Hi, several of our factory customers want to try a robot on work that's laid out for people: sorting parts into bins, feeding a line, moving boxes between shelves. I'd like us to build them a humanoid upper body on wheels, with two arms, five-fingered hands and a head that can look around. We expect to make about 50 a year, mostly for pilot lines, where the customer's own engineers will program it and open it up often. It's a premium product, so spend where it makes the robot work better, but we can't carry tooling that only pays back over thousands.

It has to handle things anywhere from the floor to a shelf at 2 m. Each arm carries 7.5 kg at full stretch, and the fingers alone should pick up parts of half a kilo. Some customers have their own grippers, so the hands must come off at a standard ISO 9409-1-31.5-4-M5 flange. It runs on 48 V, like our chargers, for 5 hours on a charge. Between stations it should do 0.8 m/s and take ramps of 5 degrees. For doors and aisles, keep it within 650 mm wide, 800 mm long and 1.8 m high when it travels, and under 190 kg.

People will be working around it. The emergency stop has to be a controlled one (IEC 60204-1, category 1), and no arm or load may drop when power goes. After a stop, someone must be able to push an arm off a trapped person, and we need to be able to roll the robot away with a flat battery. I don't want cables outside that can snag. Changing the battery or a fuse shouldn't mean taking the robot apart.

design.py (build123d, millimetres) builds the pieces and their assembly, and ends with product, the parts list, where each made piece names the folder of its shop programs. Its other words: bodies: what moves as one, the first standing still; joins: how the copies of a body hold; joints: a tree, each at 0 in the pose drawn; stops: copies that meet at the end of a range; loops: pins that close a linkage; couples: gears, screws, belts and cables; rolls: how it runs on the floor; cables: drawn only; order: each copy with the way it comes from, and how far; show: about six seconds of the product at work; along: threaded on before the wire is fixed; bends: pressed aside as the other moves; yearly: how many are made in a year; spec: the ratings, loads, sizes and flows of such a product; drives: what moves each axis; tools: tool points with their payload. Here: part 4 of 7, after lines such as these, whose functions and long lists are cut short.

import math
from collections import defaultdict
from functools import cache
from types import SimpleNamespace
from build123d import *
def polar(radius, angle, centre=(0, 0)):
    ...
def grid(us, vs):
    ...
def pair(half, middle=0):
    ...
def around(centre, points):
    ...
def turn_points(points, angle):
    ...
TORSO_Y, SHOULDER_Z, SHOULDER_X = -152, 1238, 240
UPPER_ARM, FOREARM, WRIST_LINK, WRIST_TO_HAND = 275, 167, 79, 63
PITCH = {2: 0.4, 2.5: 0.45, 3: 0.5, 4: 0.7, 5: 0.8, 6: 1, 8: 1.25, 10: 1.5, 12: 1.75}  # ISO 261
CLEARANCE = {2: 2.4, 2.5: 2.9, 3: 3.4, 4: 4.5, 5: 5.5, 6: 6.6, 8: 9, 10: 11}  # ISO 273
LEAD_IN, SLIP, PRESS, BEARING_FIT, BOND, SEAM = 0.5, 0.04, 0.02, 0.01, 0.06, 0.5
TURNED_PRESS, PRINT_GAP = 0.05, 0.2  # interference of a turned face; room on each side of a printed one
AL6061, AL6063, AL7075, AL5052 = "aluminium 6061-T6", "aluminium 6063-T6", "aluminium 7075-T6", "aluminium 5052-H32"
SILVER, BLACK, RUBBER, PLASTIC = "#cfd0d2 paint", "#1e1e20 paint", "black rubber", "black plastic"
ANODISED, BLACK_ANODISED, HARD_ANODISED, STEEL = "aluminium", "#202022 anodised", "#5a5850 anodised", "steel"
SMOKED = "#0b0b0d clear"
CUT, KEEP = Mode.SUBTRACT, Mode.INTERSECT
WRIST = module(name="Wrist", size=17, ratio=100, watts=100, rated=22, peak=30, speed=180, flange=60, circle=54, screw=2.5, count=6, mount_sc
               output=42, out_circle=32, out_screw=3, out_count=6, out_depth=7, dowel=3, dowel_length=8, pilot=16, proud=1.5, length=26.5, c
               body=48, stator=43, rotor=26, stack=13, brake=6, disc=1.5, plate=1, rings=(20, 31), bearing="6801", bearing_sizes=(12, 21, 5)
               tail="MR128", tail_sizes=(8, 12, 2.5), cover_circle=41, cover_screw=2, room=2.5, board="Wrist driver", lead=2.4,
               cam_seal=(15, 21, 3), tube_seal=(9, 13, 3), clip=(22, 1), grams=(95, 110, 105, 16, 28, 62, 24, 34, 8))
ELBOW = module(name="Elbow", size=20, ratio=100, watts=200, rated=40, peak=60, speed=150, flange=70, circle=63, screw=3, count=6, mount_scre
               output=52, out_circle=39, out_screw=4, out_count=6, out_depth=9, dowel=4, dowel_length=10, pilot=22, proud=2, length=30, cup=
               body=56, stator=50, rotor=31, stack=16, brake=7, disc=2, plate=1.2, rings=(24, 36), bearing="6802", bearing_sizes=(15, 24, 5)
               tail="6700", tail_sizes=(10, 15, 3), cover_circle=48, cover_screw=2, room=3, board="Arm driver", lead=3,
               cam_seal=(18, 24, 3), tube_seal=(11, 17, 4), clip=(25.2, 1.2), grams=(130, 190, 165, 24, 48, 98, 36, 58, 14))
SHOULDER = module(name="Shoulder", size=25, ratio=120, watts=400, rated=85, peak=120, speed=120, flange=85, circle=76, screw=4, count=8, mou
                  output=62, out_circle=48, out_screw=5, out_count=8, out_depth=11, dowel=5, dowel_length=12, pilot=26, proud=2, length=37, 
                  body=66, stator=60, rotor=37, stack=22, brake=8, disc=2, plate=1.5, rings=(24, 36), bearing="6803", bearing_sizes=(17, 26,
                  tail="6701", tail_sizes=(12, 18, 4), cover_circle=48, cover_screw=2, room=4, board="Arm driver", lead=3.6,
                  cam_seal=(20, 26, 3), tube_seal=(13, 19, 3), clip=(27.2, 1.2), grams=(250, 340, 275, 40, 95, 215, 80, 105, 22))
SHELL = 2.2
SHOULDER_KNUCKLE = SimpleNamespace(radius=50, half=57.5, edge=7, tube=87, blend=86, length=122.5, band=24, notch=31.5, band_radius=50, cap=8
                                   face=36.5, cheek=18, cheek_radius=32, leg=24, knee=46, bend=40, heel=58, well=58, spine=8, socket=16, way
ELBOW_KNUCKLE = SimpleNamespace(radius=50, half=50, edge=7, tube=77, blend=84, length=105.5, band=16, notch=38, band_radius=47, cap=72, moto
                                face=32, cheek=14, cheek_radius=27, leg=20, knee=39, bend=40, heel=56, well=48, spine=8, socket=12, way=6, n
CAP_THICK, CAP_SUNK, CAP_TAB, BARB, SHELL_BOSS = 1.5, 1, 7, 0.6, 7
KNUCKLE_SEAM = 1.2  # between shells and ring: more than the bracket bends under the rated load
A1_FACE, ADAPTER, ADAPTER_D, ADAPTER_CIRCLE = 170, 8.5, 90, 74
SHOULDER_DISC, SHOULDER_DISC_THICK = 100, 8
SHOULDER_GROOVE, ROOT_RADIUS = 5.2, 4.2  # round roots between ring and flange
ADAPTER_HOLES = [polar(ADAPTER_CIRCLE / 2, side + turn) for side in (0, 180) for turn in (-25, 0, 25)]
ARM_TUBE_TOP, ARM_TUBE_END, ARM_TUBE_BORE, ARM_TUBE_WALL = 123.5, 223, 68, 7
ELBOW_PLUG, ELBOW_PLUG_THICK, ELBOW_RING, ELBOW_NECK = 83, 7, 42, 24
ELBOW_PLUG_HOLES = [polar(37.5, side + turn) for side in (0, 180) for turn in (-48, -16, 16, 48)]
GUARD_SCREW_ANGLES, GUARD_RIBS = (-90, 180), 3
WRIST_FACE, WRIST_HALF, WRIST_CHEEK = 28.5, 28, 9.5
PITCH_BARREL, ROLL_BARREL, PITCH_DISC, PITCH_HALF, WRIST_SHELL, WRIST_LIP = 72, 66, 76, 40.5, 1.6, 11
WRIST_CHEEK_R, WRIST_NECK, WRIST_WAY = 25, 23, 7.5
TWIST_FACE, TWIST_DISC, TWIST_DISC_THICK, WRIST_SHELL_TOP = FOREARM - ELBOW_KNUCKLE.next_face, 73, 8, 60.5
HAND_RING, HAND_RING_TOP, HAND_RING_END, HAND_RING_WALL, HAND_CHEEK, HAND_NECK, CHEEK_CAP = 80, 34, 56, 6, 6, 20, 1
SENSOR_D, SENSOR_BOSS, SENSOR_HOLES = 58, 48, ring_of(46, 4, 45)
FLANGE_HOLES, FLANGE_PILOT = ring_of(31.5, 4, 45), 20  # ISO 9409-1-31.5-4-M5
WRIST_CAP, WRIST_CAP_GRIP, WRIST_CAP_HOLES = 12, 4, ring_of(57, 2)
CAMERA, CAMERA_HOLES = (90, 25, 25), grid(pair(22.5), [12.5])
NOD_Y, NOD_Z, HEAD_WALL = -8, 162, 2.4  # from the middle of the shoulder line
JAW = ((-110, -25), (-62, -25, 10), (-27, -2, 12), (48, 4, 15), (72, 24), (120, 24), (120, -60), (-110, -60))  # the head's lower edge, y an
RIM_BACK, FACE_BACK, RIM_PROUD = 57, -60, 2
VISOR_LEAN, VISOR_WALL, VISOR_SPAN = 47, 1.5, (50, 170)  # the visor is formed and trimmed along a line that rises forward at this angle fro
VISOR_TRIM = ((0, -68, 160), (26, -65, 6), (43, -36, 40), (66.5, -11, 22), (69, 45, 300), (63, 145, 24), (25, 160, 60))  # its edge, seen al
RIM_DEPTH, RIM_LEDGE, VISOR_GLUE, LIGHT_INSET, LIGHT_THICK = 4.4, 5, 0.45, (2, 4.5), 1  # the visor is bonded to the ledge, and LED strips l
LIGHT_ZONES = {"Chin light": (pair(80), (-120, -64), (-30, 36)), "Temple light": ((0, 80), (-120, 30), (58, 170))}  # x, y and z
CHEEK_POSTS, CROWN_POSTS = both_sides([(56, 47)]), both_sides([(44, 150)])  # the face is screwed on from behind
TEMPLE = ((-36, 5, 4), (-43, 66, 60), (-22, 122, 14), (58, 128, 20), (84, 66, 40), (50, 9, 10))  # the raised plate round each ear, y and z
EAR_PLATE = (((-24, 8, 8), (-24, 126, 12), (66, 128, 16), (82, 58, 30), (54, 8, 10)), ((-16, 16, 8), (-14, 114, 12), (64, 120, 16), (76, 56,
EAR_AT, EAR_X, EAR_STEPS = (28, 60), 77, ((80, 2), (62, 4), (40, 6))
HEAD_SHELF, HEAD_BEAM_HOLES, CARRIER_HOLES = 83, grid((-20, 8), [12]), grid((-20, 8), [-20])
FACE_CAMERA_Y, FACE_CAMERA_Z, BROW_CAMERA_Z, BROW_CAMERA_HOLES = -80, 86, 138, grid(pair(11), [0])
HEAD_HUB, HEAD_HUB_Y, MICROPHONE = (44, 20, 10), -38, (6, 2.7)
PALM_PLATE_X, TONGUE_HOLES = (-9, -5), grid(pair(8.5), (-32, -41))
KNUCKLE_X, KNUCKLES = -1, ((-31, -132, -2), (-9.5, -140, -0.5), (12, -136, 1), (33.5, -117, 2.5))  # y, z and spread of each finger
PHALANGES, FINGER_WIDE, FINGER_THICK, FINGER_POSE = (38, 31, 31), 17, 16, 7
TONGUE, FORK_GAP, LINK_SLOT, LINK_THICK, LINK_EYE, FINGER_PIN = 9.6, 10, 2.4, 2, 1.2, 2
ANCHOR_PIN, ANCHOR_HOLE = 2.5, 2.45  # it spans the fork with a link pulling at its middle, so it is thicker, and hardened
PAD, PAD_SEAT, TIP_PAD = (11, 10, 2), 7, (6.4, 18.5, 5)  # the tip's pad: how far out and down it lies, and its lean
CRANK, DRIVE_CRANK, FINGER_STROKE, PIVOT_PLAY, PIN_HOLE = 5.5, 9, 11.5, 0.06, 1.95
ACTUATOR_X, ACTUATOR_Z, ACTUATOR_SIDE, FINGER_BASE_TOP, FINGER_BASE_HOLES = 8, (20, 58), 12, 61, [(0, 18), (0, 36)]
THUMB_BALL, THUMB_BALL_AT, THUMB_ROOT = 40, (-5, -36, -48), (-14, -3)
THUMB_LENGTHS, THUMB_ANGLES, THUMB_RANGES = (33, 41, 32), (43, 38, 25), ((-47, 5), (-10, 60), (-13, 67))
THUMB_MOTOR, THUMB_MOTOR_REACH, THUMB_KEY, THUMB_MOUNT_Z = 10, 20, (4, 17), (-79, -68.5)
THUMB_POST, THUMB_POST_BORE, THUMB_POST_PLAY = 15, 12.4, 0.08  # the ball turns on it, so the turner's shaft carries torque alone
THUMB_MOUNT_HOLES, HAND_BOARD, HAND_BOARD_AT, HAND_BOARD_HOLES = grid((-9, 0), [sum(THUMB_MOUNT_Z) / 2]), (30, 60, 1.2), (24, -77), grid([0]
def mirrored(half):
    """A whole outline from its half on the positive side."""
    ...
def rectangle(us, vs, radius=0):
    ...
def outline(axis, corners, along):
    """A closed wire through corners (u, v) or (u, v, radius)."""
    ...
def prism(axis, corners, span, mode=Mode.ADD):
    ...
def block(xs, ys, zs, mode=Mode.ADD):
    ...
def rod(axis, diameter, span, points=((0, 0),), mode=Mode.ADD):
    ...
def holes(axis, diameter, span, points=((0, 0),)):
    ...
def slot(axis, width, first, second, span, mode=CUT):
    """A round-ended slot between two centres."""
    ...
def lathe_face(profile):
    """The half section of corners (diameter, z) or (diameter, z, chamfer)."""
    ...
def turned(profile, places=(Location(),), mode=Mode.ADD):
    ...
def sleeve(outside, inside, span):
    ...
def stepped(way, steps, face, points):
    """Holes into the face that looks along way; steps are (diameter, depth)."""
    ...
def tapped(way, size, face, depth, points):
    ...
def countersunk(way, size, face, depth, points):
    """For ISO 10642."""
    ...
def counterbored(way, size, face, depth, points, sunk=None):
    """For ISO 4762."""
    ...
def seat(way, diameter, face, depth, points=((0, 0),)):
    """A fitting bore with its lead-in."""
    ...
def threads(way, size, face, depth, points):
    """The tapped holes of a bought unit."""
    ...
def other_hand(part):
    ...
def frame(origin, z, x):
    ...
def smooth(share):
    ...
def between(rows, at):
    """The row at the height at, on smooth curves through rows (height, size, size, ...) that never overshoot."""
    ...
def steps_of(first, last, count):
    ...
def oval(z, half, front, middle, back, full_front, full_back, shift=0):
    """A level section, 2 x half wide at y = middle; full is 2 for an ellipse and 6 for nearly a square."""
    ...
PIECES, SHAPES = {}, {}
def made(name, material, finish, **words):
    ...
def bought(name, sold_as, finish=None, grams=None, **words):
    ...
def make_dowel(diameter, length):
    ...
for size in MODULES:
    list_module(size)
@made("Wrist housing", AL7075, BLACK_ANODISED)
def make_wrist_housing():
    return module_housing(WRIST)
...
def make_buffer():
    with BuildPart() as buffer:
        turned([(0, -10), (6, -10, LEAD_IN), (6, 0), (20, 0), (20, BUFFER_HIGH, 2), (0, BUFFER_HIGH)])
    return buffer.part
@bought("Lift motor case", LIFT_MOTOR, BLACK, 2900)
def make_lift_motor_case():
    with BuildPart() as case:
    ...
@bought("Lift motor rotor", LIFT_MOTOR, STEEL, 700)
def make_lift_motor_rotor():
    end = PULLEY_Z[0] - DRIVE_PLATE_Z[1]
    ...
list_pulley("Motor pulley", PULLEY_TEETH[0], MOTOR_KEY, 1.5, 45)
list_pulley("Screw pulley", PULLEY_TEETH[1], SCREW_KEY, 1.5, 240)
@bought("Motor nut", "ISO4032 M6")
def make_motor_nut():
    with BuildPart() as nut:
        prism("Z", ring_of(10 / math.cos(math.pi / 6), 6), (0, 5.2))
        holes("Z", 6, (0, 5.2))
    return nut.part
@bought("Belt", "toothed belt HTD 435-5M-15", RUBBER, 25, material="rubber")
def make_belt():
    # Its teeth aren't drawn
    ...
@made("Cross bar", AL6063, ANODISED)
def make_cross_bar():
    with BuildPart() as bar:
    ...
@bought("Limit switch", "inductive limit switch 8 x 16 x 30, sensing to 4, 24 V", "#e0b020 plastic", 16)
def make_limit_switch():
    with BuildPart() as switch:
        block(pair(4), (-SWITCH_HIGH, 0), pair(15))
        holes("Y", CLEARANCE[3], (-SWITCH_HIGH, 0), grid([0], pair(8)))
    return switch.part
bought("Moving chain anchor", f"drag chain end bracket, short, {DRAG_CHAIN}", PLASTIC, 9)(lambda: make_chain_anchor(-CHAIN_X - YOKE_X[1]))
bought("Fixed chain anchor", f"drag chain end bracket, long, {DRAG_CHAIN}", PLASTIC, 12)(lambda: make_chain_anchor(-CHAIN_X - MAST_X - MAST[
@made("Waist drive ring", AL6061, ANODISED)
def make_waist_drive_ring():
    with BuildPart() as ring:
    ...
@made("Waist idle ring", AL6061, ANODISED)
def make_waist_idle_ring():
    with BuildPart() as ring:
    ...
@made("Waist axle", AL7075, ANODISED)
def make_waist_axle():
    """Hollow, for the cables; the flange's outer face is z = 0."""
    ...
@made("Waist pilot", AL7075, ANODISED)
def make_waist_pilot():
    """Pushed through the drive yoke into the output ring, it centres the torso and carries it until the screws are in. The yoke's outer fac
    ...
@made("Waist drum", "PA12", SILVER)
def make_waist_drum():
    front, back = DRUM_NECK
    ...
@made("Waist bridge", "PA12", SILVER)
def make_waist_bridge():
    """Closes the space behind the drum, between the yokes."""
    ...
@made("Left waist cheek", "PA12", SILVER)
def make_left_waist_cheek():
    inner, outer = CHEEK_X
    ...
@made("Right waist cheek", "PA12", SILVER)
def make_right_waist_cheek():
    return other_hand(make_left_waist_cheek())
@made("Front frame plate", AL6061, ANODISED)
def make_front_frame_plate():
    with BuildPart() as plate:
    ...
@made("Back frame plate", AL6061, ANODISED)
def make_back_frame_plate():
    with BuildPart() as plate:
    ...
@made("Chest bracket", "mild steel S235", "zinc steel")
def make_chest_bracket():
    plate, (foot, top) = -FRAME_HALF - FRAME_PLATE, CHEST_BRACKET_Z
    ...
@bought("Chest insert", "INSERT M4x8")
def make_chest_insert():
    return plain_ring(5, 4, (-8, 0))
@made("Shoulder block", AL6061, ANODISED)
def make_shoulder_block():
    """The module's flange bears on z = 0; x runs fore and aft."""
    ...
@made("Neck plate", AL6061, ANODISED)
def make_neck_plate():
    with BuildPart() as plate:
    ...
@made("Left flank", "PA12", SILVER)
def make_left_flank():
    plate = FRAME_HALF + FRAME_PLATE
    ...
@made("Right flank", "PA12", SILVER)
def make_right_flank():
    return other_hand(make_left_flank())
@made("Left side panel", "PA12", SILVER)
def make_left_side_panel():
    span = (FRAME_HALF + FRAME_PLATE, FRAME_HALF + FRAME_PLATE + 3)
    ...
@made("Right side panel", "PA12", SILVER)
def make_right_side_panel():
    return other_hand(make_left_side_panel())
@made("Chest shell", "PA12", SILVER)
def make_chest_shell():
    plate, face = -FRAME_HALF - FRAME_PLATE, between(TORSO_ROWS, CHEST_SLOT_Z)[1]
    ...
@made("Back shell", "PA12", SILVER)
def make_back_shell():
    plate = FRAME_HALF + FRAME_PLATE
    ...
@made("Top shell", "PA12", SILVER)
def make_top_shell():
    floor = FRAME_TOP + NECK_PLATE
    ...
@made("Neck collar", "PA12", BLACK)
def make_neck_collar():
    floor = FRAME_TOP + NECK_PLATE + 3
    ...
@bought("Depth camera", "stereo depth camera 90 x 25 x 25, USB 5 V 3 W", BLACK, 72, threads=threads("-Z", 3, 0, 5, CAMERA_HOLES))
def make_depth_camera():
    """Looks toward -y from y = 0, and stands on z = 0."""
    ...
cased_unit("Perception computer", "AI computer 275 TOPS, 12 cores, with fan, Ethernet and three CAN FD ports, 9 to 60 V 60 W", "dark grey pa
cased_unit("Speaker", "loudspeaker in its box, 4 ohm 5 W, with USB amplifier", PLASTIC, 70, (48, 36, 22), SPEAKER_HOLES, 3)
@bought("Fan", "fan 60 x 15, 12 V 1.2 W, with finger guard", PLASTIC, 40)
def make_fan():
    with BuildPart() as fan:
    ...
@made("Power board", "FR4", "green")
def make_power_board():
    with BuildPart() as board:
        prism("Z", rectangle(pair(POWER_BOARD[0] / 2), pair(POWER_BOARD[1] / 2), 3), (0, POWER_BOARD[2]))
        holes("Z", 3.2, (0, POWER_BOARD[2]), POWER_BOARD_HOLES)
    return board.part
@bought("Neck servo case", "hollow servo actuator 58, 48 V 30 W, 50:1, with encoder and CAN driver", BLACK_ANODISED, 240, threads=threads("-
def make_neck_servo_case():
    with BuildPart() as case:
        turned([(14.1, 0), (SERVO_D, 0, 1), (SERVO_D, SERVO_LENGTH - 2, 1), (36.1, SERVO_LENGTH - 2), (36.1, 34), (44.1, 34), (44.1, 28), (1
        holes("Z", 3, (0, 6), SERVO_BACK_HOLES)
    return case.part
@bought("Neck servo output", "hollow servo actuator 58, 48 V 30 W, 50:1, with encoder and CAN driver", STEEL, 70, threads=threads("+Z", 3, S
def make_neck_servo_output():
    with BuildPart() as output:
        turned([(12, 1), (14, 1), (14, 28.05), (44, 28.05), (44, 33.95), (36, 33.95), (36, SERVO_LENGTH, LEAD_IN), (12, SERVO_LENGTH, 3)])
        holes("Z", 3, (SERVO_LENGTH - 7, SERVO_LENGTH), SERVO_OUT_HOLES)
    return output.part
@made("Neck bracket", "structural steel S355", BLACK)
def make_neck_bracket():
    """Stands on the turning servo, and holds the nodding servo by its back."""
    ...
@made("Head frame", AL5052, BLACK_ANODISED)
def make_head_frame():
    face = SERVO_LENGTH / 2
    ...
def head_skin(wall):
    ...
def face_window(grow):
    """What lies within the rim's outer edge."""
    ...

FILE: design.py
@made("Head shell", "PA12", SILVER)
def make_head_shell():
    with BuildPart() as temples:
        add(head_skin(-1.5))
        prism("X", TEMPLE, pair(90), KEEP)
    with BuildPart() as beam:
        block(pair(84), (2, 22), (HEAD_SHELF, HEAD_SHELF + 6))
        for side in (1, -1):
            rod("X", EAR_STEPS[0][0] + 6, (side * (EAR_X - HEAD_WALL), side * 84), [EAR_AT])
        rod("Y", 10, (RIM_BACK, 100), CHEEK_POSTS + CROWN_POSTS)
        add(head_skin(HEAD_WALL / 2), mode=KEEP)
    with BuildPart() as shell:
        add(head_skin(0))
        add(temples.part)
        for side in (1, -1):
            add(Solid.make_loft([outline("X", corners, side * x) for corners, x in zip(EAR_PLATE, (52, EAR_X + 1))], ruled=True))
        add(head_skin(HEAD_WALL), mode=CUT)
        add(beam.part)
        for way, side in (("+X", 1), ("-X", -1)):
            stepped(way, [(EAR_STEPS[0][0] + 2 * PRINT_GAP, -5), (EAR_STEPS[0][0] + 2 * PRINT_GAP, 0), (24, 0), (24, 5)], side * EAR_X, [EAR_AT])
        prism("X", JAW, pair(90), CUT)
        add(face_window(PRINT_GAP), mode=CUT)
        counterbored("+Y", 3, 100, 100 - RIM_BACK, CHEEK_POSTS + CROWN_POSTS, 97 - RIM_BACK)
        holes("Z", CLEARANCE[4], (HEAD_SHELF, HEAD_SHELF + 6), HEAD_BEAM_HOLES)
    return shell.part


@made("Ear disc", "PA12", SILVER)
def make_ear_disc():
    (outer, first), (middle, second), (inner, third) = EAR_STEPS
    with BuildPart() as ear:
        turned([(0, -3), (24 - 2 * PRINT_GAP, -3, LEAD_IN), (24 - 2 * PRINT_GAP, 0), (outer, 0), (outer, first, 1), (middle + 2, first), (middle, second), (middle - 8, second), (middle - 10, first),
                (inner + 2, first), (inner, third - 1), (inner - 4, third), (0, third)])
        holes("Z", MICROPHONE[0] + 2 * PRINT_GAP, (-3, MICROPHONE[1] - 3))
        holes("Z", 1.5, (-3, third))  # the microphone's port
    return ear.part


@bought("Microphone", "electret microphone capsule 6 x 2.7 with leads", BLACK, 0.4)
def make_microphone():
    with BuildPart() as capsule:
        rod("Z", MICROPHONE[0], (0, MICROPHONE[1]))
    return capsule.part


def along_pull(grow, mode):
    """What lies within the visor's edge, in the head."""
    edge = outline("Z", mirrored(VISOR_TRIM), VISOR_SPAN[0] - 2 * RIM_DEPTH)
    add(Solid.extrude(Face(edge.offset_2d(grow)), (0, 0, VISOR_SPAN[1])), rotation=(VISOR_LEAN, 0, 0), mode=mode)


@made("Face rim", "PA12", "white plastic")
def make_face_rim():
    """Left unpainted, it is the diffuser of the light band."""
    with BuildPart() as posts:
        rod("Y", 9, (-100, RIM_BACK), CHEEK_POSTS)
        for x, z in CROWN_POSTS:
            slot("Y", 7, (x, z), (2 * x, z), (RIM_BACK - 16, RIM_BACK), Mode.ADD)
        add(head_skin(HEAD_WALL + SEAM), mode=KEEP)
    with BuildPart() as rebate:
        along_pull(PRINT_GAP, Mode.ADD)
        add(head_skin(VISOR_WALL + VISOR_GLUE), mode=CUT)
    with BuildPart() as rim:
        add(head_skin(-RIM_PROUD))
        add(face_window(0), mode=KEEP)
        add(head_skin(RIM_DEPTH), mode=CUT)
        along_pull(-RIM_LEDGE, CUT)
        add(rebate.part, mode=CUT)
        add(posts.part)
        holes("Y", 2.2, (RIM_BACK - 13, RIM_BACK), CHEEK_POSTS + CROWN_POSTS)
    return rim.part


@made("Visor", "PC", SMOKED)
def make_visor():
    """One formed sheet of smoked polycarbonate, which the cameras look through. It lies as on its tool."""
    with BuildPart() as visor:
        add(head_skin(0), rotation=(-VISOR_LEAN, 0, 0))
        prism("Z", mirrored(VISOR_TRIM), VISOR_SPAN, KEEP)
        add(head_skin(VISOR_WALL), rotation=(-VISOR_LEAN, 0, 0), mode=CUT)
    return visor.part


def light_strip(zone):
    """As it lies behind the rim."""
    with BuildPart() as strip:
        add(head_skin(RIM_DEPTH))
        along_pull(-LIGHT_INSET[0], KEEP)
        along_pull(-LIGHT_INSET[1], CUT)
        add(head_skin(RIM_DEPTH + LIGHT_THICK), mode=CUT)
        block(*LIGHT_ZONES[zone], KEEP)
    return strip.part


@bought("Chin light", "flexible colour LED strip 4 x 1, bendable both ways, self-adhesive, 150 long, 5 V 0.5 W", "white plastic", 2)
def make_chin_light():
    return light_strip("Chin light")


@bought("Left temple light", "flexible colour LED strip 4 x 1, bendable both ways, self-adhesive, 180 long, 5 V 0.5 W", "white plastic", 2)
def make_left_temple_light():
    return light_strip("Temple light")

@bought("Right temple light", "flexible colour LED strip 4 x 1, bendable both ways, self-adhesive, 180 long, 5 V 0.5 W", "white plastic", 2)
def make_right_temple_light():
    return other_hand(SHAPES["Left temple light"]())


@bought("Head hub", "USB hub with stereo microphone input and LED strip output, self-adhesive case, 5 V 0.5 W", PLASTIC, 12)
def make_head_hub():
    wide, deep, high = HEAD_HUB
    with BuildPart() as hub:
        prism("Z", rectangle(pair(wide / 2), pair(deep / 2), 2), (0, high))
    return hub.part


@made("Camera carrier", "PA12", PLASTIC)
def make_camera_carrier():
    wall = FACE_CAMERA_Y + CAMERA[1]
    with BuildPart() as carrier:
        block(pair(30), (FACE_CAMERA_Y, -12), (HEAD_SHELF, FACE_CAMERA_Z))
        prism("Y", mirrored([(30, HEAD_SHELF), (30, FACE_CAMERA_Z + 28, 10), (17, BROW_CAMERA_Z + 14, 8)]), (wall, wall + 4))
        for x in pair(27):
            prism("X", [(wall + 4, FACE_CAMERA_Z), (-28, FACE_CAMERA_Z), (wall + 4, FACE_CAMERA_Z + 24)], pair(1.5, x))
        holes("Z", CLEARANCE[4], (HEAD_SHELF, FACE_CAMERA_Z), CARRIER_HOLES)
        holes("Z", CLEARANCE[3], (HEAD_SHELF, FACE_CAMERA_Z), around((0, FACE_CAMERA_Y), CAMERA_HOLES))
        holes("Y", CLEARANCE[2], (wall, wall + 4), around((0, BROW_CAMERA_Z), BROW_CAMERA_HOLES))
        holes("Y", 10, (wall, wall + 4), [(0, BROW_CAMERA_Z), (0, FACE_CAMERA_Z + CAMERA[2] / 2)])
    return carrier.part


@bought("Brow camera", "colour camera module 28 x 22 with M12 lens, USB 5 V 1 W", PLASTIC, 22, threads=threads("-Z", 2, 0, 5, BROW_CAMERA_HOLES))
def make_brow_camera():
    with BuildPart() as camera:
        prism("Z", rectangle(pair(14), pair(11), 2), (0, 9))
        turned([(0, 9), (14, 9), (14, 16), (18, 16), (18, 22, LEAD_IN), (12, 22), (10, 21), (0, 21)])
        holes("Z", 2, (0, 5), BROW_CAMERA_HOLES)
    return camera.part


# ================================================================ Arm
def module_bore(way, m, face, depth, turn, entry=None, centre=(0, 0)):
    """The seat of a module whose flange bears on face; entry is where a wider bore for the flange begins."""
    if entry is not None:
        seat(way, m.flange + 0.4, entry, abs(entry - face), [centre])
    seat(way, m.body, face, depth, [centre])
    tapped(way, m.screw, face, m.mount_screw + m.z_mount - m.z_ring + 1.5 * PITCH[m.screw], around(centre, turn_points(m.mount_holes, turn)))


def output_holes(way, m, face, wall, turn):
    """Pilot, dowel hole and screws of a link that lies on an output ring; face is the side of the screws' heads."""
    inward = ("-" if way[0] == "+" else "+") + way[1]
    seat(inward, m.pilot_bore, face - int(way[0] + "1") * wall, wall)
    stepped(way, [(m.dowel + 0.03, 0), (m.dowel + 0.03, wall)], face, turn_points(m.dowel_holes, turn))
    countersunk(way, m.out_screw, face, wall, turn_points(m.out_holes, turn))


def knuckle_skin(k, wall):
    tube, flat = k.tube / 2, k.radius - k.edge
    waist = math.pi * math.sqrt(k.radius * (k.radius - tube) / 2) + 8
    sections = []
    for down in steps_of(0, k.length + wall, 19):
        deep = k.radius + (tube - k.radius) * smooth(down / waist)
        wide = k.half + (tube - k.half) * smooth((down - flat + 4) / (k.blend - flat + 4))
        corner = min(deep - flat * (1 - smooth(down / (flat + 22)) ** 1.5), wide - 0.05, deep - 0.05)
        sections.append(outline("Z", rectangle(pair(wide - wall), pair(deep - wall, k.offset * smooth(down / waist)), corner - wall), -down))
    with BuildPart() as skin:
        prism("Z", [(-k.half + wall, 0), (k.half - wall, 0), (k.half - wall, k.radius - wall, k.edge - wall), (-k.half + wall, k.radius - wall, k.edge - wall)], (0, 1))
    crown = Solid.revolve(skin.faces().sort_by(Axis.Z)[0], 180, Axis.X)
    return crown.fuse(Solid.make_loft(sections))


def knuckle_socket(k):
    """The diameter, foot and top of the ring that the shells are clamped round."""
    foot = -k.next_face - k.next.z_mount
    return k.tube - 2 * SHELL - 1, foot, foot + k.socket


def shell_screws(k):
    # They draw the two shells together, from behind at the shoulder and from the right at the elbow
    return grid(pair(k.next.body / 2 + SHELL_BOSS, k.offset), [knuckle_socket(k)[2] + SHELL_BOSS / 2])


def knuckle_shell(k, takes_heads):
    """The half of the cover that lies toward +x."""
    (socket, foot, top), window = knuckle_socket(k), k.cap - 8
    with BuildPart() as collar:  # for the cap's catches
        rod("X", window + 4, (k.half - CAP_TAB, k.half - 1.5))
        block((k.half - CAP_TAB, k.half - SHELL), pair(k.radius), (-k.radius, -window / 4), CUT)
    with BuildPart() as grip:
        turned([(socket, top), (2 * k.tube, top), (2 * k.tube, foot - 2), (socket - 4, foot - 2), (socket - 4, foot - PRINT_GAP), (socket, foot - PRINT_GAP)], [Pos(0, k.offset)])
        for y, z in shell_screws(k):
            prism("X", rectangle(sorted((y - math.copysign(SHELL_BOSS / 2, y), 2 * y)), (top, top + SHELL_BOSS)), (0, k.half if takes_heads else 13))
        add(knuckle_skin(k, SHELL / 2), mode=KEEP)
    with BuildPart() as shell:
        add(knuckle_skin(k, 0))
        add(knuckle_skin(k, SHELL), mode=CUT)
        add(grip.part)
        if takes_heads:
            counterbored("+X", 2, k.half, k.half, shell_screws(k), k.half - 4)
        else:
            holes("X", 1.7, (0, 11), shell_screws(k))
        block((-100, SEAM / 2), pair(100), pair(200), CUT)
        block((0, k.band + KNUCKLE_SEAM), pair(100), (-k.notch, 100), CUT)
        holes("X", 2 * k.band_radius + KNUCKLE_SEAM, (0, k.band + KNUCKLE_SEAM))
        add(collar.part)
        stepped("+X", [(k.cap + 2 * PRINT_GAP, -1), (k.cap + 2 * PRINT_GAP, CAP_SUNK), (window, CAP_SUNK), (window, CAP_TAB)], k.half, [(0, 0)])
    return shell.part


def knuckle_cap(k):
    tab, deep = k.cap - 8.2, CAP_SUNK - CAP_TAB + 0.05
    catch = lathe_face([(tab - 4, 0), (tab, 0), (tab, deep), (tab + 0.2 + 2 * BARB, deep - 0.4), (tab - 0.4, deep - 1.9), (tab - 2.2, deep - 1.9), (tab - 2.2, -1)])  # a ramp each way
    with BuildPart() as cap:
        turned([(0, 0), (k.cap, 0), (k.cap, CAP_THICK, 0.4), (0, CAP_THICK)])
        with Locations(*(Rot(0, 0, angle - 13) for angle in (-102, 0, 102))):
            add(Solid.revolve(catch, 26, Axis.Z))
    return cap.part


def knuckle_bracket(k):
    """A cheek on one joint's output ring, and a socket for the next joint's module; the knee between them fills the shell."""
    m, outer, (socket, foot, top) = k.next, k.face + k.cheek, knuckle_socket(k)
    rim, r = -k.band_radius - 3, k.cheek_radius
    front, back = pair(k.leg, k.offset)
    with BuildPart() as bracket:
        rod("Z", socket, (foot, -k.heel), [(0, k.offset)])
        prism("X", [(front, -k.heel), (back, -k.heel), (back, -r, 10), (r, -r / 2, 20), (r, r, r), (-r, r, r), (-r, -r / 2, 20), (front, -k.bend, 10)], (k.band + 2, outer))
        prism("Y", [(-60, foot), (60, foot), (60, -k.heel), (socket / 2 + 1, -k.heel), (outer, -k.bend), (outer, 60), (k.face, 60), (k.face, -k.knee, 4.5),
                    (k.band + 2, -k.knee), (k.band + 2, -k.heel - 4, 12), (k.spine, top, 8), (-60, top)], pair(60), KEEP)
        for y in pair(m.body / 2 + SHELL_BOSS / 2 - PRINT_GAP, k.offset):  # the shells' bosses pass here, and key the shells
            block(pair(60), sorted((y, 3 * y)), (top, rim), CUT)
        module_bore("-Z", m, foot, -k.well - foot, 0, centre=(0, k.offset))
        output_holes("+X", k.motor, outer, k.cheek, -90)
        way = [(0, 0), (0, 5 - k.cheek_radius), (k.offset, 7 - k.band_radius), (k.offset, -k.heel)]
        for first, second in zip(way, way[1:]):  # for the lead
            slot("X", k.way, first, second, (k.band, outer))
    return bracket.part


@made("Front shoulder shell", "PA12", SILVER)
def make_front_shoulder_shell():
    return knuckle_shell(SHOULDER_KNUCKLE, False)


@made("Rear shoulder shell", "PA12", SILVER)
def make_rear_shoulder_shell():
    return knuckle_shell(SHOULDER_KNUCKLE, True)


@made("Left forearm shell", "PA12", SILVER)
def make_left_forearm_shell():
    return knuckle_shell(ELBOW_KNUCKLE, False)


@made("Right forearm shell", "PA12", SILVER)
def make_right_forearm_shell():
    return other_hand(knuckle_shell(ELBOW_KNUCKLE, True))


@made("Shoulder cap", "PA12", BLACK)
def make_shoulder_cap():
    return knuckle_cap(SHOULDER_KNUCKLE)


@made("Elbow cap", "PA12", BLACK)
def make_elbow_cap():
    return knuckle_cap(ELBOW_KNUCKLE)


@made("Shoulder bracket", AL7075, ANODISED)
def make_shoulder_bracket():
    return knuckle_bracket(SHOULDER_KNUCKLE)


@made("Forearm bracket", AL7075, ANODISED)
def make_forearm_bracket():
    return knuckle_bracket(ELBOW_KNUCKLE)


@made("Shoulder adapter", AL7075, BLACK_ANODISED)
def make_shoulder_adapter():
    with BuildPart() as adapter:
        turned([(0, 0), (ADAPTER_D, 0, LEAD_IN), (ADAPTER_D, ADAPTER, LEAD_IN), (32 - SLIP, ADAPTER), (32 - SLIP, ADAPTER + 2, LEAD_IN), (0, ADAPTER + 2)])
        output_holes("+Z", SHOULDER, ADAPTER, ADAPTER, 0)
        holes("Z", SHOULDER.pilot_bore, (ADAPTER, ADAPTER + 2))
        holes("Z", 5, (0, ADAPTER), ADAPTER_HOLES)
    return adapter.part

@made("Shoulder ring", AL6061, SILVER)
def make_shoulder_ring():
    """About the shoulder's centre; the disc lies toward -x, the module's output toward -y."""
    k, root = SHOULDER_KNUCKLE, A1_FACE + ADAPTER - SHOULDER_X
    disc = root + SHOULDER_DISC_THICK
    x = disc + SHOULDER_GROOVE
    z = math.sqrt((k.band_radius + SHOULDER_GROOVE) ** 2 - x ** 2)
    with BuildPart() as ring:
        rod("Y", 2 * k.band_radius, pair(k.band))
        prism("Y", [(0, 0), (x, z), (disc, z), (disc, -z), (x, -z)], pair(k.band))
        holes("Y", 2 * SHOULDER_GROOVE, pair(k.band), grid([x], pair(z)))
        rod("X", SHOULDER_DISC, (root, disc))
        module_bore("-Y", SHOULDER, -k.face - SHOULDER.z_mount, 2 * k.band, 0, -k.band)
        seat("-X", 32, root, 2.5)
        counterbored("+X", 5, disc, SHOULDER_DISC_THICK, ADAPTER_HOLES, 5)
        slot("X", 9, (7, 0), (17, 0), (root, -SHOULDER.body / 2 - 3))  # cable way
        slot("Y", 9, (-43, 0), (-30, 0), (10, k.band))
    return ring.part


@made("Upper arm tube", AL6061, SILVER)
def make_upper_arm_tube():
    """The twist joint's output ring lies at z = 0, and the tube runs on along +z."""
    d, top, end = SHOULDER_KNUCKLE.tube, ARM_TUBE_TOP - SHOULDER_KNUCKLE.next_face, ARM_TUBE_END - SHOULDER_KNUCKLE.next_face
    with BuildPart() as tube:
        turned([(0, 0), (ELBOW.flange + 3, 0), (ELBOW.flange + 3, top, LEAD_IN), (d, top, LEAD_IN), (d, end, LEAD_IN), (ELBOW_PLUG, end, LEAD_IN),
                (ELBOW_PLUG, end - ELBOW_PLUG_THICK), (ARM_TUBE_BORE, end - ELBOW_PLUG_THICK), (ARM_TUBE_BORE, ARM_TUBE_WALL), (0, ARM_TUBE_WALL)])
        output_holes("+Z", ELBOW, ARM_TUBE_WALL, ARM_TUBE_WALL, 0)
        tapped("+Z", 3, end - ELBOW_PLUG_THICK, 8, turn_points(ELBOW_PLUG_HOLES, 90))
    return tube.part


def guard_screws(radius):
    return [Rot(angle, 0, 0) * Pos(-6, 0, radius) for angle in GUARD_SCREW_ANGLES]


@made("Elbow ring", AL6061, BLACK_ANODISED)
def make_elbow_ring():
    """About the elbow's axis; the module's output lies toward +x."""
    k, plug = ELBOW_KNUCKLE, UPPER_ARM - ARM_TUBE_END
    with BuildPart() as ring:
        rod("X", 2 * ELBOW_RING, pair(k.band))
        neck = mirrored([(ELBOW_NECK, 0), (ELBOW_NECK, plug, ROOT_RADIUS), (ELBOW_NECK + ROOT_RADIUS + 1, plug), (ELBOW_NECK + ROOT_RADIUS + 1, plug + 1)])
        prism("X", [(y + k.offset, *rest) for y, *rest in neck], pair(k.band))
        fillet(ring.edges().filter_by(Axis.X).filter_by_position(Axis.Z, 1, ELBOW_RING).filter_by(lambda e: abs(e.center().Y) > 1), ROOT_RADIUS)
        rod("Z", ELBOW_PLUG - SLIP, (plug, plug + ELBOW_PLUG_THICK), [(0, k.offset)])
        module_bore("+X", ELBOW, k.face + ELBOW.z_mount, 2 * k.band, 90, k.band)
        countersunk("-Z", 3, plug, ELBOW_PLUG_THICK, around((0, k.offset), ELBOW_PLUG_HOLES))
        slot("Z", 8, (-5, 0), (-10, 0), (ELBOW.body / 2 + 6, plug + ELBOW_PLUG_THICK))  # cable way
        slot("X", 9, (0, 26), (0, 41), (-k.band, -6))
        turned([(0, 1), (2, 1), (2, -5), (1.6, -5), (1.6, -6), (0, -6)], guard_screws(ELBOW_RING), CUT)
    return ring.part


@made("Elbow guard", "PA12", BLACK)
def make_elbow_guard():
    k = ELBOW_KNUCKLE
    rib = 2 * k.band / GUARD_RIBS
    crests = [corner for n in range(GUARD_RIBS) for y in [k.band - n * rib] for corner in
              ((y - 0.4, k.band_radius - 3), (y - 0.4, k.band_radius, 2.5), (y - rib + 0.4, k.band_radius, 2.5), (y - rib + 0.4, k.band_radius - 3))]
    with BuildPart() as guard:
        revolve(Face(outline("Z", [(-k.band + 0.4, ELBOW_RING), (k.band - 0.4, ELBOW_RING), *crests], 0)), Axis.X)
        block(pair(k.band), pair(ELBOW_NECK + 3.5, k.offset), (0, 60), CUT)
        turned([(0, 4), (4.6, 4), (4.6, 0), (2.4, 0), (2.4, -3), (0, -3)], guard_screws(ELBOW_RING + 2), CUT)
    return guard.part


@made("Wrist bracket", AL7075, ANODISED)
def make_wrist_bracket():
    """About the wrist's pitch axis; the cheek lies toward +x, and is as wide as the shells allow."""
    outer, under = WRIST_FACE + WRIST_CHEEK, TWIST_FACE - TWIST_DISC_THICK
    with BuildPart() as bracket:
        rod("Z", TWIST_DISC, (WRIST_NECK, TWIST_FACE))
        prism("X", mirrored([(WRIST_CHEEK_R, WRIST_NECK), (WRIST_CHEEK_R, -WRIST_CHEEK_R, WRIST_CHEEK_R)]), (WRIST_FACE - 6, outer))
        prism("Y", [(-outer, TWIST_FACE), (outer, TWIST_FACE), (outer, -30), (WRIST_FACE, -30), (WRIST_FACE, PITCH_BARREL / 2 + 1, ROOT_RADIUS), (WRIST_FACE - 7, under, ROOT_RADIUS), (-outer, under)], pair(40), KEEP)
        output_holes("-Z", WRIST, under, TWIST_DISC_THICK, 0)
        output_holes("+X", WRIST, outer, WRIST_CHEEK, 90)
        slot("X", 5, (0, 0), (0, under - 2.8), (WRIST_FACE - 9, outer))  # cable way
    return bracket.part


def wrist_skin(wall):
    half, tube = PITCH_HALF - wall, ELBOW_KNUCKLE.tube - 2 * wall
    with BuildPart() as skin:
        rod("Z", tube, (0, WRIST_SHELL_TOP + wall))
        prism("Y", [(-1, WRIST_LIP - wall), (4, WRIST_LIP - wall, 14), (half, WRIST_LIP + 22 - wall), (half, PITCH_DISC / 2 + 2, 20), (half + 6, WRIST_SHELL_TOP), (half + 6, 70), (-1, 70)], pair(50), KEEP)
        revolve(Face(outline("Z", [(WRIST_FACE - wall, 0), (half, 0), (half, PITCH_DISC / 2 - wall, 3.5 - wall), (WRIST_FACE - wall, PITCH_DISC / 2 - wall)], 0)), Axis.X)
    return skin.part


@made("Wrist shell", "PA12", SILVER)
def make_wrist_shell():
    """Two of these hook into each other round the bracket's disc."""
    under, inside = TWIST_FACE - TWIST_DISC_THICK, ELBOW_KNUCKLE.tube - 2 * WRIST_SHELL
    hooks = (under - 15, under - 7)
    with BuildPart() as rims:
        sleeve(inside + 1, TWIST_DISC - 4, (under - 2, TWIST_FACE + 2))
        holes("Z", TWIST_DISC + 2 * PRINT_GAP, (under - PRINT_GAP, TWIST_FACE))
        block((0, 13), pair(50), (0, 70), KEEP)
    with BuildPart() as shell:
        add(wrist_skin(0))
        add(wrist_skin(WRIST_SHELL), mode=CUT)
        holes("X", PITCH_BARREL + 1.5, (-2, WRIST_FACE))
        add(rims.part)
        block((-2, 0.1), pair(50), (0, 70), CUT)
        prism("Z", [(12, 31.5), (12, 35.5), (7, 36.6), (7, 33), (-6, 33), (-6.5, 33.85), (-9, 32.4), (-9, 31.5)], hooks)  # hook, with a ramp each way
        prism("Z", [(1, -37.4), (5.9, -37), (5.9, -33.05), (1, -33.05)], hooks)  # catch
        prism("Z", [(4, -37.2), (0.1, -37.2), (0.1, -36.8), (-4, -36.55), (-4, -35.2), (4, -35.2)], (hooks[1] + 0.5, under - 2.5))  # a tongue keeps the hooks in their catches
    return shell.part


@made("Wrist body", AL6061, SILVER)
def make_wrist_body():
    """Two crossed barrels: pitch about x at the origin, roll about y below it."""
    half, face = WRIST_HALF, WRIST_FACE + WRIST.z_mount
    with BuildPart() as pitch:
        rod("X", PITCH_BARREL, pair(40))
        block(pair(40), pair(half), (-WRIST_LINK - 40, 0))
        fillet(pitch.edges().filter_by(Axis.X).filter_by_position(Axis.Z, -30, -10), 12)
    with BuildPart() as roll:
        rod("Y", ROLL_BARREL, pair(40), [(0, -WRIST_LINK)])
        block(pair(half), pair(40), (-WRIST_LINK, 40))
        fillet(roll.edges().filter_by(Axis.Y).filter_by_position(Axis.Z, -WRIST_LINK + 10, -WRIST_LINK + 30), 12)
    with BuildPart() as body:
        add(pitch.part)
        add(roll.part, mode=KEEP)
        module_bore("+X", WRIST, face, half + face, 90, half)
        module_bore("-Y", WRIST, -face, half + face, 90, -half, (0, -WRIST_LINK))
        tapped("+Y", 2, half, 6, around((0, -WRIST_LINK), WRIST_CAP_HOLES))
        slot("X", 8, (WRIST_WAY, -20), (WRIST_WAY, -29), (-half, -WRIST_WAY))  # cable way, behind both flanges
        slot("Y", 8, (-WRIST_WAY, 20 - WRIST_LINK), (-WRIST_WAY, 27 - WRIST_LINK), (WRIST_WAY, half))
        holes("Z", 7, (PITCH_BARREL / 2, 20 - WRIST_LINK), [(-WRIST_WAY, WRIST_WAY)])
    return body.part


def cheek_outline(end):
    """A disc on the roll axis with a neck down to end."""
    r = ROLL_BARREL / 2
    with BuildSketch(Plane.XZ) as cheek:
        Circle(r)
        Rectangle(2 * HAND_NECK, end, align=(Align.CENTER, Align.MAX))
        fillet(cheek.vertices().filter_by(lambda v: abs(abs(v.X) - HAND_NECK) < 0.01 and -r < v.Y < -1), 5.5)
    return cheek.sketch


@made("Hand bracket", AL7075, BLACK_ANODISED)
def make_hand_bracket():
    """About the roll axis; the cheek lies toward -y, and the force sensor sits in the ring."""
    outer, floor = WRIST_FACE + HAND_CHEEK, HAND_RING_TOP + HAND_RING_WALL
    with BuildPart() as bracket:
        prism("Y", mirrored([(HAND_NECK, -20), (HAND_NECK, -HAND_RING_TOP, 3.2), (HAND_RING / 2, -HAND_RING_TOP), (HAND_RING / 2, -floor)]), (-outer, -WRIST_FACE))
        block(pair(HAND_RING / 2), (-outer, outer + CHEEK_CAP), (-HAND_RING_END, -HAND_RING_TOP))
        rod("Z", HAND_RING, (-HAND_RING_END, 0), mode=KEEP)
        extrude(Pos(0, -WRIST_FACE) * cheek_outline(floor), HAND_CHEEK, dir=(0, -1, 0))
        seat("-Z", SENSOR_D, -HAND_RING_END, HAND_RING_END - floor)
        countersunk("+Z", 4, -HAND_RING_TOP, HAND_RING_WALL, SENSOR_HOLES)
        output_holes("-Y", WRIST, -outer, HAND_CHEEK, -90)
        slot("Y", 5, (0, 0), (0, 3 - floor), (-outer, -20))
        slot("Z", 6, (0, -20), (0, 0), (-floor, -HAND_RING_TOP))
    return bracket.part


@made("Cheek cap", "ABS", BLACK)
def make_cheek_cap():
    with BuildPart() as cap:
        extrude(Rot(-90, 0, 0) * cheek_outline(HAND_RING_END), CHEEK_CAP, dir=(0, 0, 1))
    return cap.part


@made("Wrist cap", "PA12", SILVER)
def make_wrist_cap():
    """Covers the back of the roll module."""
    high = WRIST_CAP
    with BuildPart() as cap:
        turned([(0, high), (ROLL_BARREL, high, 1.5), (ROLL_BARREL, 0), (ROLL_BARREL - 4, 0), (ROLL_BARREL - 4, high - 1.3), (0, high - 1.3)])
        rod("Z", 7, (0, high - 1), WRIST_CAP_HOLES)
        counterbored("+Z", 2, high, high, WRIST_CAP_HOLES, high - WRIST_CAP_GRIP)
    return cap.part


SENSOR_TOP = -HAND_RING_TOP - HAND_RING_WALL


@bought("Force sensor", "six-axis force and torque sensor 58, hollow, 24 to 48 V 2 W, CAN", BLACK_ANODISED, 150,
        threads=threads("+Z", 4, SENSOR_TOP, 8, SENSOR_HOLES) + threads("-Z", 5, -WRIST_TO_HAND, 9, FLANGE_HOLES))
def make_force_sensor():
    d = SENSOR_D - SLIP
    with BuildPart() as sensor:
        turned([(14, SENSOR_TOP), (d, SENSOR_TOP, LEAD_IN), (d, -HAND_RING_END), (SENSOR_BOSS, -HAND_RING_END), (SENSOR_BOSS, -WRIST_TO_HAND, LEAD_IN),
                (FLANGE_PILOT, -WRIST_TO_HAND, LEAD_IN), (FLANGE_PILOT, 3 - WRIST_TO_HAND), (14, 3 - WRIST_TO_HAND)])
        holes("Z", 4, (SENSOR_TOP, SENSOR_TOP - 8), SENSOR_HOLES)
        holes("Z", 5, (-WRIST_TO_HAND, 9 - WRIST_TO_HAND), FLANGE_HOLES)
    return sensor.part


# ================================================================ Hand
# A finger hangs along -z and curls toward -x. Each link runs from a pin behind one joint, on the palm's side, to a pin behind the next, on the back.
HELD_PIN, LED_PIN, DRIVE_PIN = polar(CRANK, 135), polar(CRANK, 45), polar(DRIVE_CRANK, 45)


def knurled_pin(length):
    """Its knurl, at the end that goes in last, bites into the nylon; the rest is a smooth journal."""
    name = f"Knurled pin {FINGER_PIN}x{length}"

    @bought(name, f"pin {FINGER_PIN} x {length}, stainless, knurled for 2.5 at one end", "stainless steel", material="stainless steel")
    def make_knurled_pin():
        with BuildPart() as pin:
            add(make_dowel(FINGER_PIN, length))
            prism("Z", [polar(FINGER_PIN / 2 + (0.04, -0.08)[k % 2], 22.5 * k) for k in range(16)], (length - 2.7, length - 0.2))
        return pin.part
    return name


@bought("Anchor pin", f"dowel pin ISO 8734 {ANCHOR_PIN} x 16, hardened stainless", "stainless steel", material="stainless steel 420")
def make_anchor_pin():
    return make_dowel(ANCHOR_PIN, 16)


@made("Finger pad", "rubber", RUBBER)
def make_finger_pad():
    with BuildPart() as pad:
        prism("Z", rectangle(pair(PAD[0] / 2), pair(PAD[1] / 2), 3), (0, PAD[2]))
    return pad.part


def pad_place(length, tip):
    """The seat of the pad on the -x side of a phalanx; a tip's pad follows its taper."""
    out, down, lean = TIP_PAD if tip else (PAD_SEAT, length / 2 + 1, 0)
    return Pos(-out, 0, -down) * Rot(0, -lean, 0) * frame((0, 0, 0), "-X", "+Z")


def pad_seat(place):
    with Locations(place):
        Box(PAD[0] + 2 * PRINT_GAP, FINGER_WIDE, PAD[2] + 1, align=(Align.CENTER, Align.CENTER, Align.MIN), mode=CUT)


def link_length(k):
    return math.dist(HELD_PIN, (LED_PIN[0], LED_PIN[1] - PHALANGES[k]))


def curl(k, angle):
    """How far joint k + 1 bends when joint k bends by angle."""
    x, z = polar(CRANK, 135 + angle, (0, PHALANGES[k]))
    reach = math.hypot(x, z)
    return 45 - math.degrees(math.atan2(z, x) - math.acos((reach ** 2 + CRANK ** 2 - link_length(k) ** 2) / (2 * reach * CRANK)))


def finger_fork(z, wide):
    """The fork of a joint at height z, with the hole for its pivot."""
    block(pair(20), pair(FORK_GAP / 2), (z - 10, z + FINGER_THICK / 2 + 0.3), CUT)
    holes("Y", PIN_HOLE, pair(wide / 2), [(0, z)])


def phalanx(k):
    length, half, start = PHALANGES[k], FINGER_THICK / 2, -FINGER_THICK / 2 - 0.6
    pin = DRIVE_PIN if k == 0 else LED_PIN
    with BuildPart() as bone:
        if k < 2:
            prism("Z", rectangle(pair(half), pair(FINGER_WIDE / 2), 6), (-length + half + 0.3, start))
            prism("Y", d_fork(length, half), pair(FINGER_WIDE / 2))
            finger_fork(-length, FINGER_WIDE)
            if k == 0:
                holes("Y", ANCHOR_HOLE, pair(FINGER_WIDE / 2), around((0, -length), [HELD_PIN]))
        else:
            add(fingertip(start, length))
        pad_seat(pad_place(length, k == 2))
        prism("Y", [(-2.5, 3), (1, 7.2, 2), (7.2, 7, 3), (7.2, start - 2), (-6, start - 2), (-6, -6), (-2.5, -5.5)], pair(TONGUE / 2))
        rod("Y", 7.6, pair(TONGUE / 2))
        if k == 0:
            slot("Y", 5.2, (2, 2), pin, pair(TONGUE / 2), Mode.ADD)
        block((-5.9, 5.9), pair(LINK_SLOT / 2), (-length if k < 2 else start - 0.5, 10), CUT)
        block(pair(12), pair(LINK_SLOT / 2), (start, 12), CUT)
        holes("Y", FINGER_PIN + PIVOT_PLAY, pair(TONGUE / 2))
        holes("Y", PIN_HOLE, pair(TONGUE / 2), [pin])
    return bone.part


def d_fork(length, half):
    """The side of a fork round the joint at -length."""
    return [(-half, -length - half, half), (half, -length - half, half), (half, -length + 3), (2.5, -length + half + 3), (-2.5, -length + half + 3), (-half, -length + 3)]


def fingertip(start, length):
    rows = ((0, start, 1), (2, start - 0.45 * (length + start), 0.97), (4, 4 - length, 0.78), (5, 1 - length, 0.5), (6, -length, 0.12))
    sections = []
    for step in range(7):
        z, scale = between(rows, step)
        sections.append(oval(z, FINGER_THICK / 2 * scale, -FINGER_WIDE / 2 * scale, 0, FINGER_WIDE / 2 * scale, 2.5, 2.5))
    return Solid.make_loft(sections)


@made("First phalanx", "PA12", BLACK)
def make_first_phalanx():
    return phalanx(0)


@made("Middle phalanx", "PA12", BLACK)
def make_middle_phalanx():
    return phalanx(1)


@made("End phalanx", "PA12", BLACK)
def make_end_phalanx():
    return phalanx(2)


def finger_link(k):
    length = link_length(k)
    with BuildPart() as link:
        block((0, length), pair(1.4), (0, LINK_THICK))
        for x, pin in ((0, ANCHOR_PIN), (length, FINGER_PIN)):
            rod("Z", pin + 2 * LINK_EYE, (0, LINK_THICK), [(x, 0)])
            holes("Z", pin + PIVOT_PLAY, (0, LINK_THICK), [(x, 0)])
    return link.part


@made("Long finger link", "stainless steel 304", "stainless steel")
def make_long_finger_link():
    return finger_link(0)


@made("Short finger link", "stainless steel 304", "stainless steel")
def make_short_finger_link():
    return finger_link(1)


@made("Finger base", "PA12", BLACK)
def make_finger_base():
    """The knuckle's fork, and the bed of its actuator."""
    half, bed, side = FINGER_THICK / 2, PALM_PLATE_X[1] - KNUCKLE_X, ACTUATOR_SIDE / 2
    with BuildPart() as base:
        prism("Y", [(-half, -half, half), (half, -half, half), (half, 4), (ACTUATOR_X + side - 2, 16), (ACTUATOR_X + side - 2, FINGER_BASE_TOP), (bed, FINGER_BASE_TOP),
                    (bed, half), (-half, 3)], pair(FINGER_WIDE / 2))
        finger_fork(0, FINGER_WIDE)
        holes("Y", ANCHOR_HOLE, pair(FINGER_WIDE / 2), [HELD_PIN])
        block((ACTUATOR_X - side, 20), pair(side + PRINT_GAP), (ACTUATOR_Z[0] - 1.5, ACTUATOR_Z[1]), CUT)
        block((bed, 0.3), pair(FINGER_WIDE / 2), (FINGER_BASE_TOP - 10, FINGER_BASE_TOP), CUT)
        block((ACTUATOR_X - side, 20), pair(FORK_GAP / 2), (0, ACTUATOR_Z[0]), CUT)
        block((ACTUATOR_X - 2, 20), pair(2), (ACTUATOR_Z[1], FINGER_BASE_TOP), CUT)
        holes("X", 1.7, (bed, ACTUATOR_X - side), FINGER_BASE_HOLES)
    return base.part


FINGER_ACTUATOR = f"micro linear servo 12 x 12 x 38, lead screw, stroke {FINGER_STROKE}, 200 N, 8 V 1.5 A, with driver"
PISTON_Z = ACTUATOR_Z[0] + 4 + DRIVE_PIN[1]  # its lower face, with the finger half bent


@bought("Finger actuator case", FINGER_ACTUATOR, ANODISED, 19)
def make_finger_actuator_case():
    with BuildPart() as case:
        prism("Z", rectangle(pair(ACTUATOR_SIDE / 2, ACTUATOR_X), pair(ACTUATOR_SIDE / 2), 1), ACTUATOR_Z)
        holes("Z", 4.06, (ACTUATOR_Z[0], PISTON_Z), [(ACTUATOR_X, 0)])
        holes("Z", 7.06, (PISTON_Z + DRIVE_PIN[1] - FINGER_STROKE, PISTON_Z + DRIVE_PIN[1] + 3), [(ACTUATOR_X, 0)])
    return case.part


@bought("Finger actuator rod", FINGER_ACTUATOR, "stainless steel", 3)
def make_finger_actuator_rod():
    """Its slotted blade takes the knuckle's pin at z = 0."""
    with BuildPart() as blade:
        prism("Y", [(3.8, -2.8, 1), (11.6, -2.8, 1), (11.6, 3), (ACTUATOR_X + 1.5, 13), (ACTUATOR_X - 1.5, 13), (3.8, 3)], pair(LINK_THICK / 2))
        rod("Z", 4, (12.5, PISTON_Z), [(ACTUATOR_X, 0)])
        rod("Z", 7, (PISTON_Z, PISTON_Z + 3), [(ACTUATOR_X, 0)])
        slot("Y", FINGER_PIN + PIVOT_PLAY, (DRIVE_PIN[0] - 0.2, 0), (DRIVE_CRANK + 0.2, 0), pair(2))
    return blade.part


# The thumb's segments hang along -z and hinge about x; each holds the motor of its own joint.
THUMB_GEARMOTOR = "micro worm gear servo 10 x 10 x 25, hollow square output, 8 V 0.8 A, with driver"
THUMB_TURNER = "micro planetary gear servo 12 x 26, 8 V 0.8 A, with driver"


@bought("Thumb motor case", THUMB_GEARMOTOR, BLACK_ANODISED, 9)
def make_thumb_motor_case():
    r = THUMB_MOTOR / 2
    with BuildPart() as case:
        prism("X", [(-r, -THUMB_MOTOR_REACH), (r, -THUMB_MOTOR_REACH), (r, r, r), (-r, r, r)], pair(r))
        holes("X", 7.06, pair(r))
        holes("X", 8.56, pair(2.03))
    return case.part


@bought("Thumb motor hub", THUMB_GEARMOTOR, "brass", 2)
def make_thumb_motor_hub():
    with BuildPart() as hub:
        rod("X", 7, pair(THUMB_MOTOR / 2 + 0.2))
        rod("X", 8.5, pair(2))
        block(pair(6), *2 * [pair((THUMB_KEY[0] - PRESS) / 2)], CUT)
    return hub.part


@bought("Thumb key", "square key 4 x 4 x 17", STEEL, 2)
def make_thumb_key():
    with BuildPart() as key:
        block(pair(THUMB_KEY[1] / 2), *2 * [pair(THUMB_KEY[0] / 2)])
    return key.part


@bought("Thumb turner case", THUMB_TURNER, STEEL, 13)
def make_thumb_turner_case():
    with BuildPart() as case:
        turned([(4.06, -18), (12, -18), (12, 8, LEAD_IN), (0, 8), (0, -11.97), (8.06, -11.97), (8.06, -15.03), (4.06, -15.03)])
    return case.part


@bought("Thumb turner shaft", THUMB_TURNER, STEEL, 2)
def make_thumb_turner_shaft():
    with BuildPart() as shaft:
        turned([(0, -30), (4, -30, 0.3), (4, -15), (8, -15), (8, -12), (0, -12)])
        block(pair(3), (-3, -1.5), (-30, -20), CUT)
    return shaft.part


def thumb_fork(centre):
    """The key is bedded in epoxy, which takes up the play."""
    (y, z), half = centre, (THUMB_KEY[0] + PRINT_GAP) / 2
    block(pair(20), pair(half, y), pair(half, z), CUT)


def thumb_segment(k):
    length, r, gap = THUMB_LENGTHS[k], THUMB_MOTOR / 2, THUMB_MOTOR / 2 + 0.25
    half, start = (10, 8, 8)[k], -(11, 10.5, 8.6)[k]
    with BuildPart() as bone:
        if k < 2:
            prism("Z", rectangle(pair(half + 0.5), pair(half), half - 1), (-length - half, start))
            prism("X", [(-half, -length - half, half), (half, -length - half, half), (half, start, 2), (-half, start, 2)], pair(20), KEEP)
            block(pair(gap), pair(20), (-length - half, -length + r + 2), CUT)
            thumb_fork((0, -length))
        else:
            add(fingertip(start, length), rotation=(0, 0, 90))
        if k:
            pad_seat(Rot(0, 0, -90) * pad_place(length, k == 2))
        block(pair(r + PRINT_GAP), pair(r + PRINT_GAP), (-THUMB_MOTOR_REACH, 0), CUT)
        if k < 2:
            holes("Z", 2.5, (-length, 0), [(0, 3)])  # leads
    return bone.part


@made("Thumb metacarpal", "PA12", SILVER)
def make_thumb_metacarpal():
    return thumb_segment(0)


@made("Thumb phalanx", "PA12", BLACK)
def make_thumb_phalanx():
    return thumb_segment(1)


@made("Thumb tip", "PA12", BLACK)
def make_thumb_tip():
    return thumb_segment(2)


@made("Thumb ball", "PA12", SILVER)
def make_thumb_ball():
    y, z = THUMB_ROOT
    gap, foot = THUMB_MOTOR / 2 + 0.25, -18
    with BuildPart() as ball:
        Sphere(THUMB_BALL / 2)
        block(pair(20), pair(20), (-30, foot), CUT)
        holes("Z", 12 + 2 * PRINT_GAP, (foot, 8))
        stepped("-Z", [(THUMB_POST + 2 * LEAD_IN, 0), (THUMB_POST, LEAD_IN), (THUMB_POST, 0.5 - foot), (12, 1.4 - foot)], foot, [(0, 0)])
        prism("X", [(y + 5.4, -30), (y + 5.4, z + 6.4, 3), (-30, z + 6.4), (-30, -30)], pair(gap), CUT)
        thumb_fork(THUMB_ROOT)
        block(pair(2), (-2, 30), (8, 14), CUT)  # leads
        holes("Y", 2.5, (-12, 0), [(0, 2.8)])
    return ball.part


@made("Thumb mount", AL6061, BLACK_ANODISED)
def make_thumb_mount():
    """The left hand's. Its post reaches up round the turner's case to the middle of the ball."""
    (x, y, z), face, r = THUMB_BALL_AT, PALM_PLATE_X[0], THUMB_POST / 2 + 0.5
    middle = sum(THUMB_MOUNT_Z) / 2
    with BuildPart() as mount:
        prism("Z", [(face, 4), (face - 8, 4, 2), (face - 8, y + 4, 4), (x - r, y - r, 5), (x + r, y - r, r), (x + r, y + r - 2, r), (face, y + 20, 5)], THUMB_MOUNT_Z)
        block((x + 4, x + r), pair(20, y), (THUMB_MOUNT_Z[0], THUMB_MOUNT_Z[1] - 1.8), CUT)  # room for the index finger's actuator
        rod("Z", THUMB_POST - THUMB_POST_PLAY, (THUMB_MOUNT_Z[1], z), [(x, y)])
        holes("Z", THUMB_POST_BORE, (THUMB_MOUNT_Z[1] + 1, z), [(x, y)])
        holes("Z", 4 + PRESS, (THUMB_MOUNT_Z[0], z), [(x, y)])
        tapped("-Y", 3, y - r, r + 3, [(x, middle)])
        tapped("+X", 2.5, face, 5, THUMB_MOUNT_HOLES)
    return mount.part
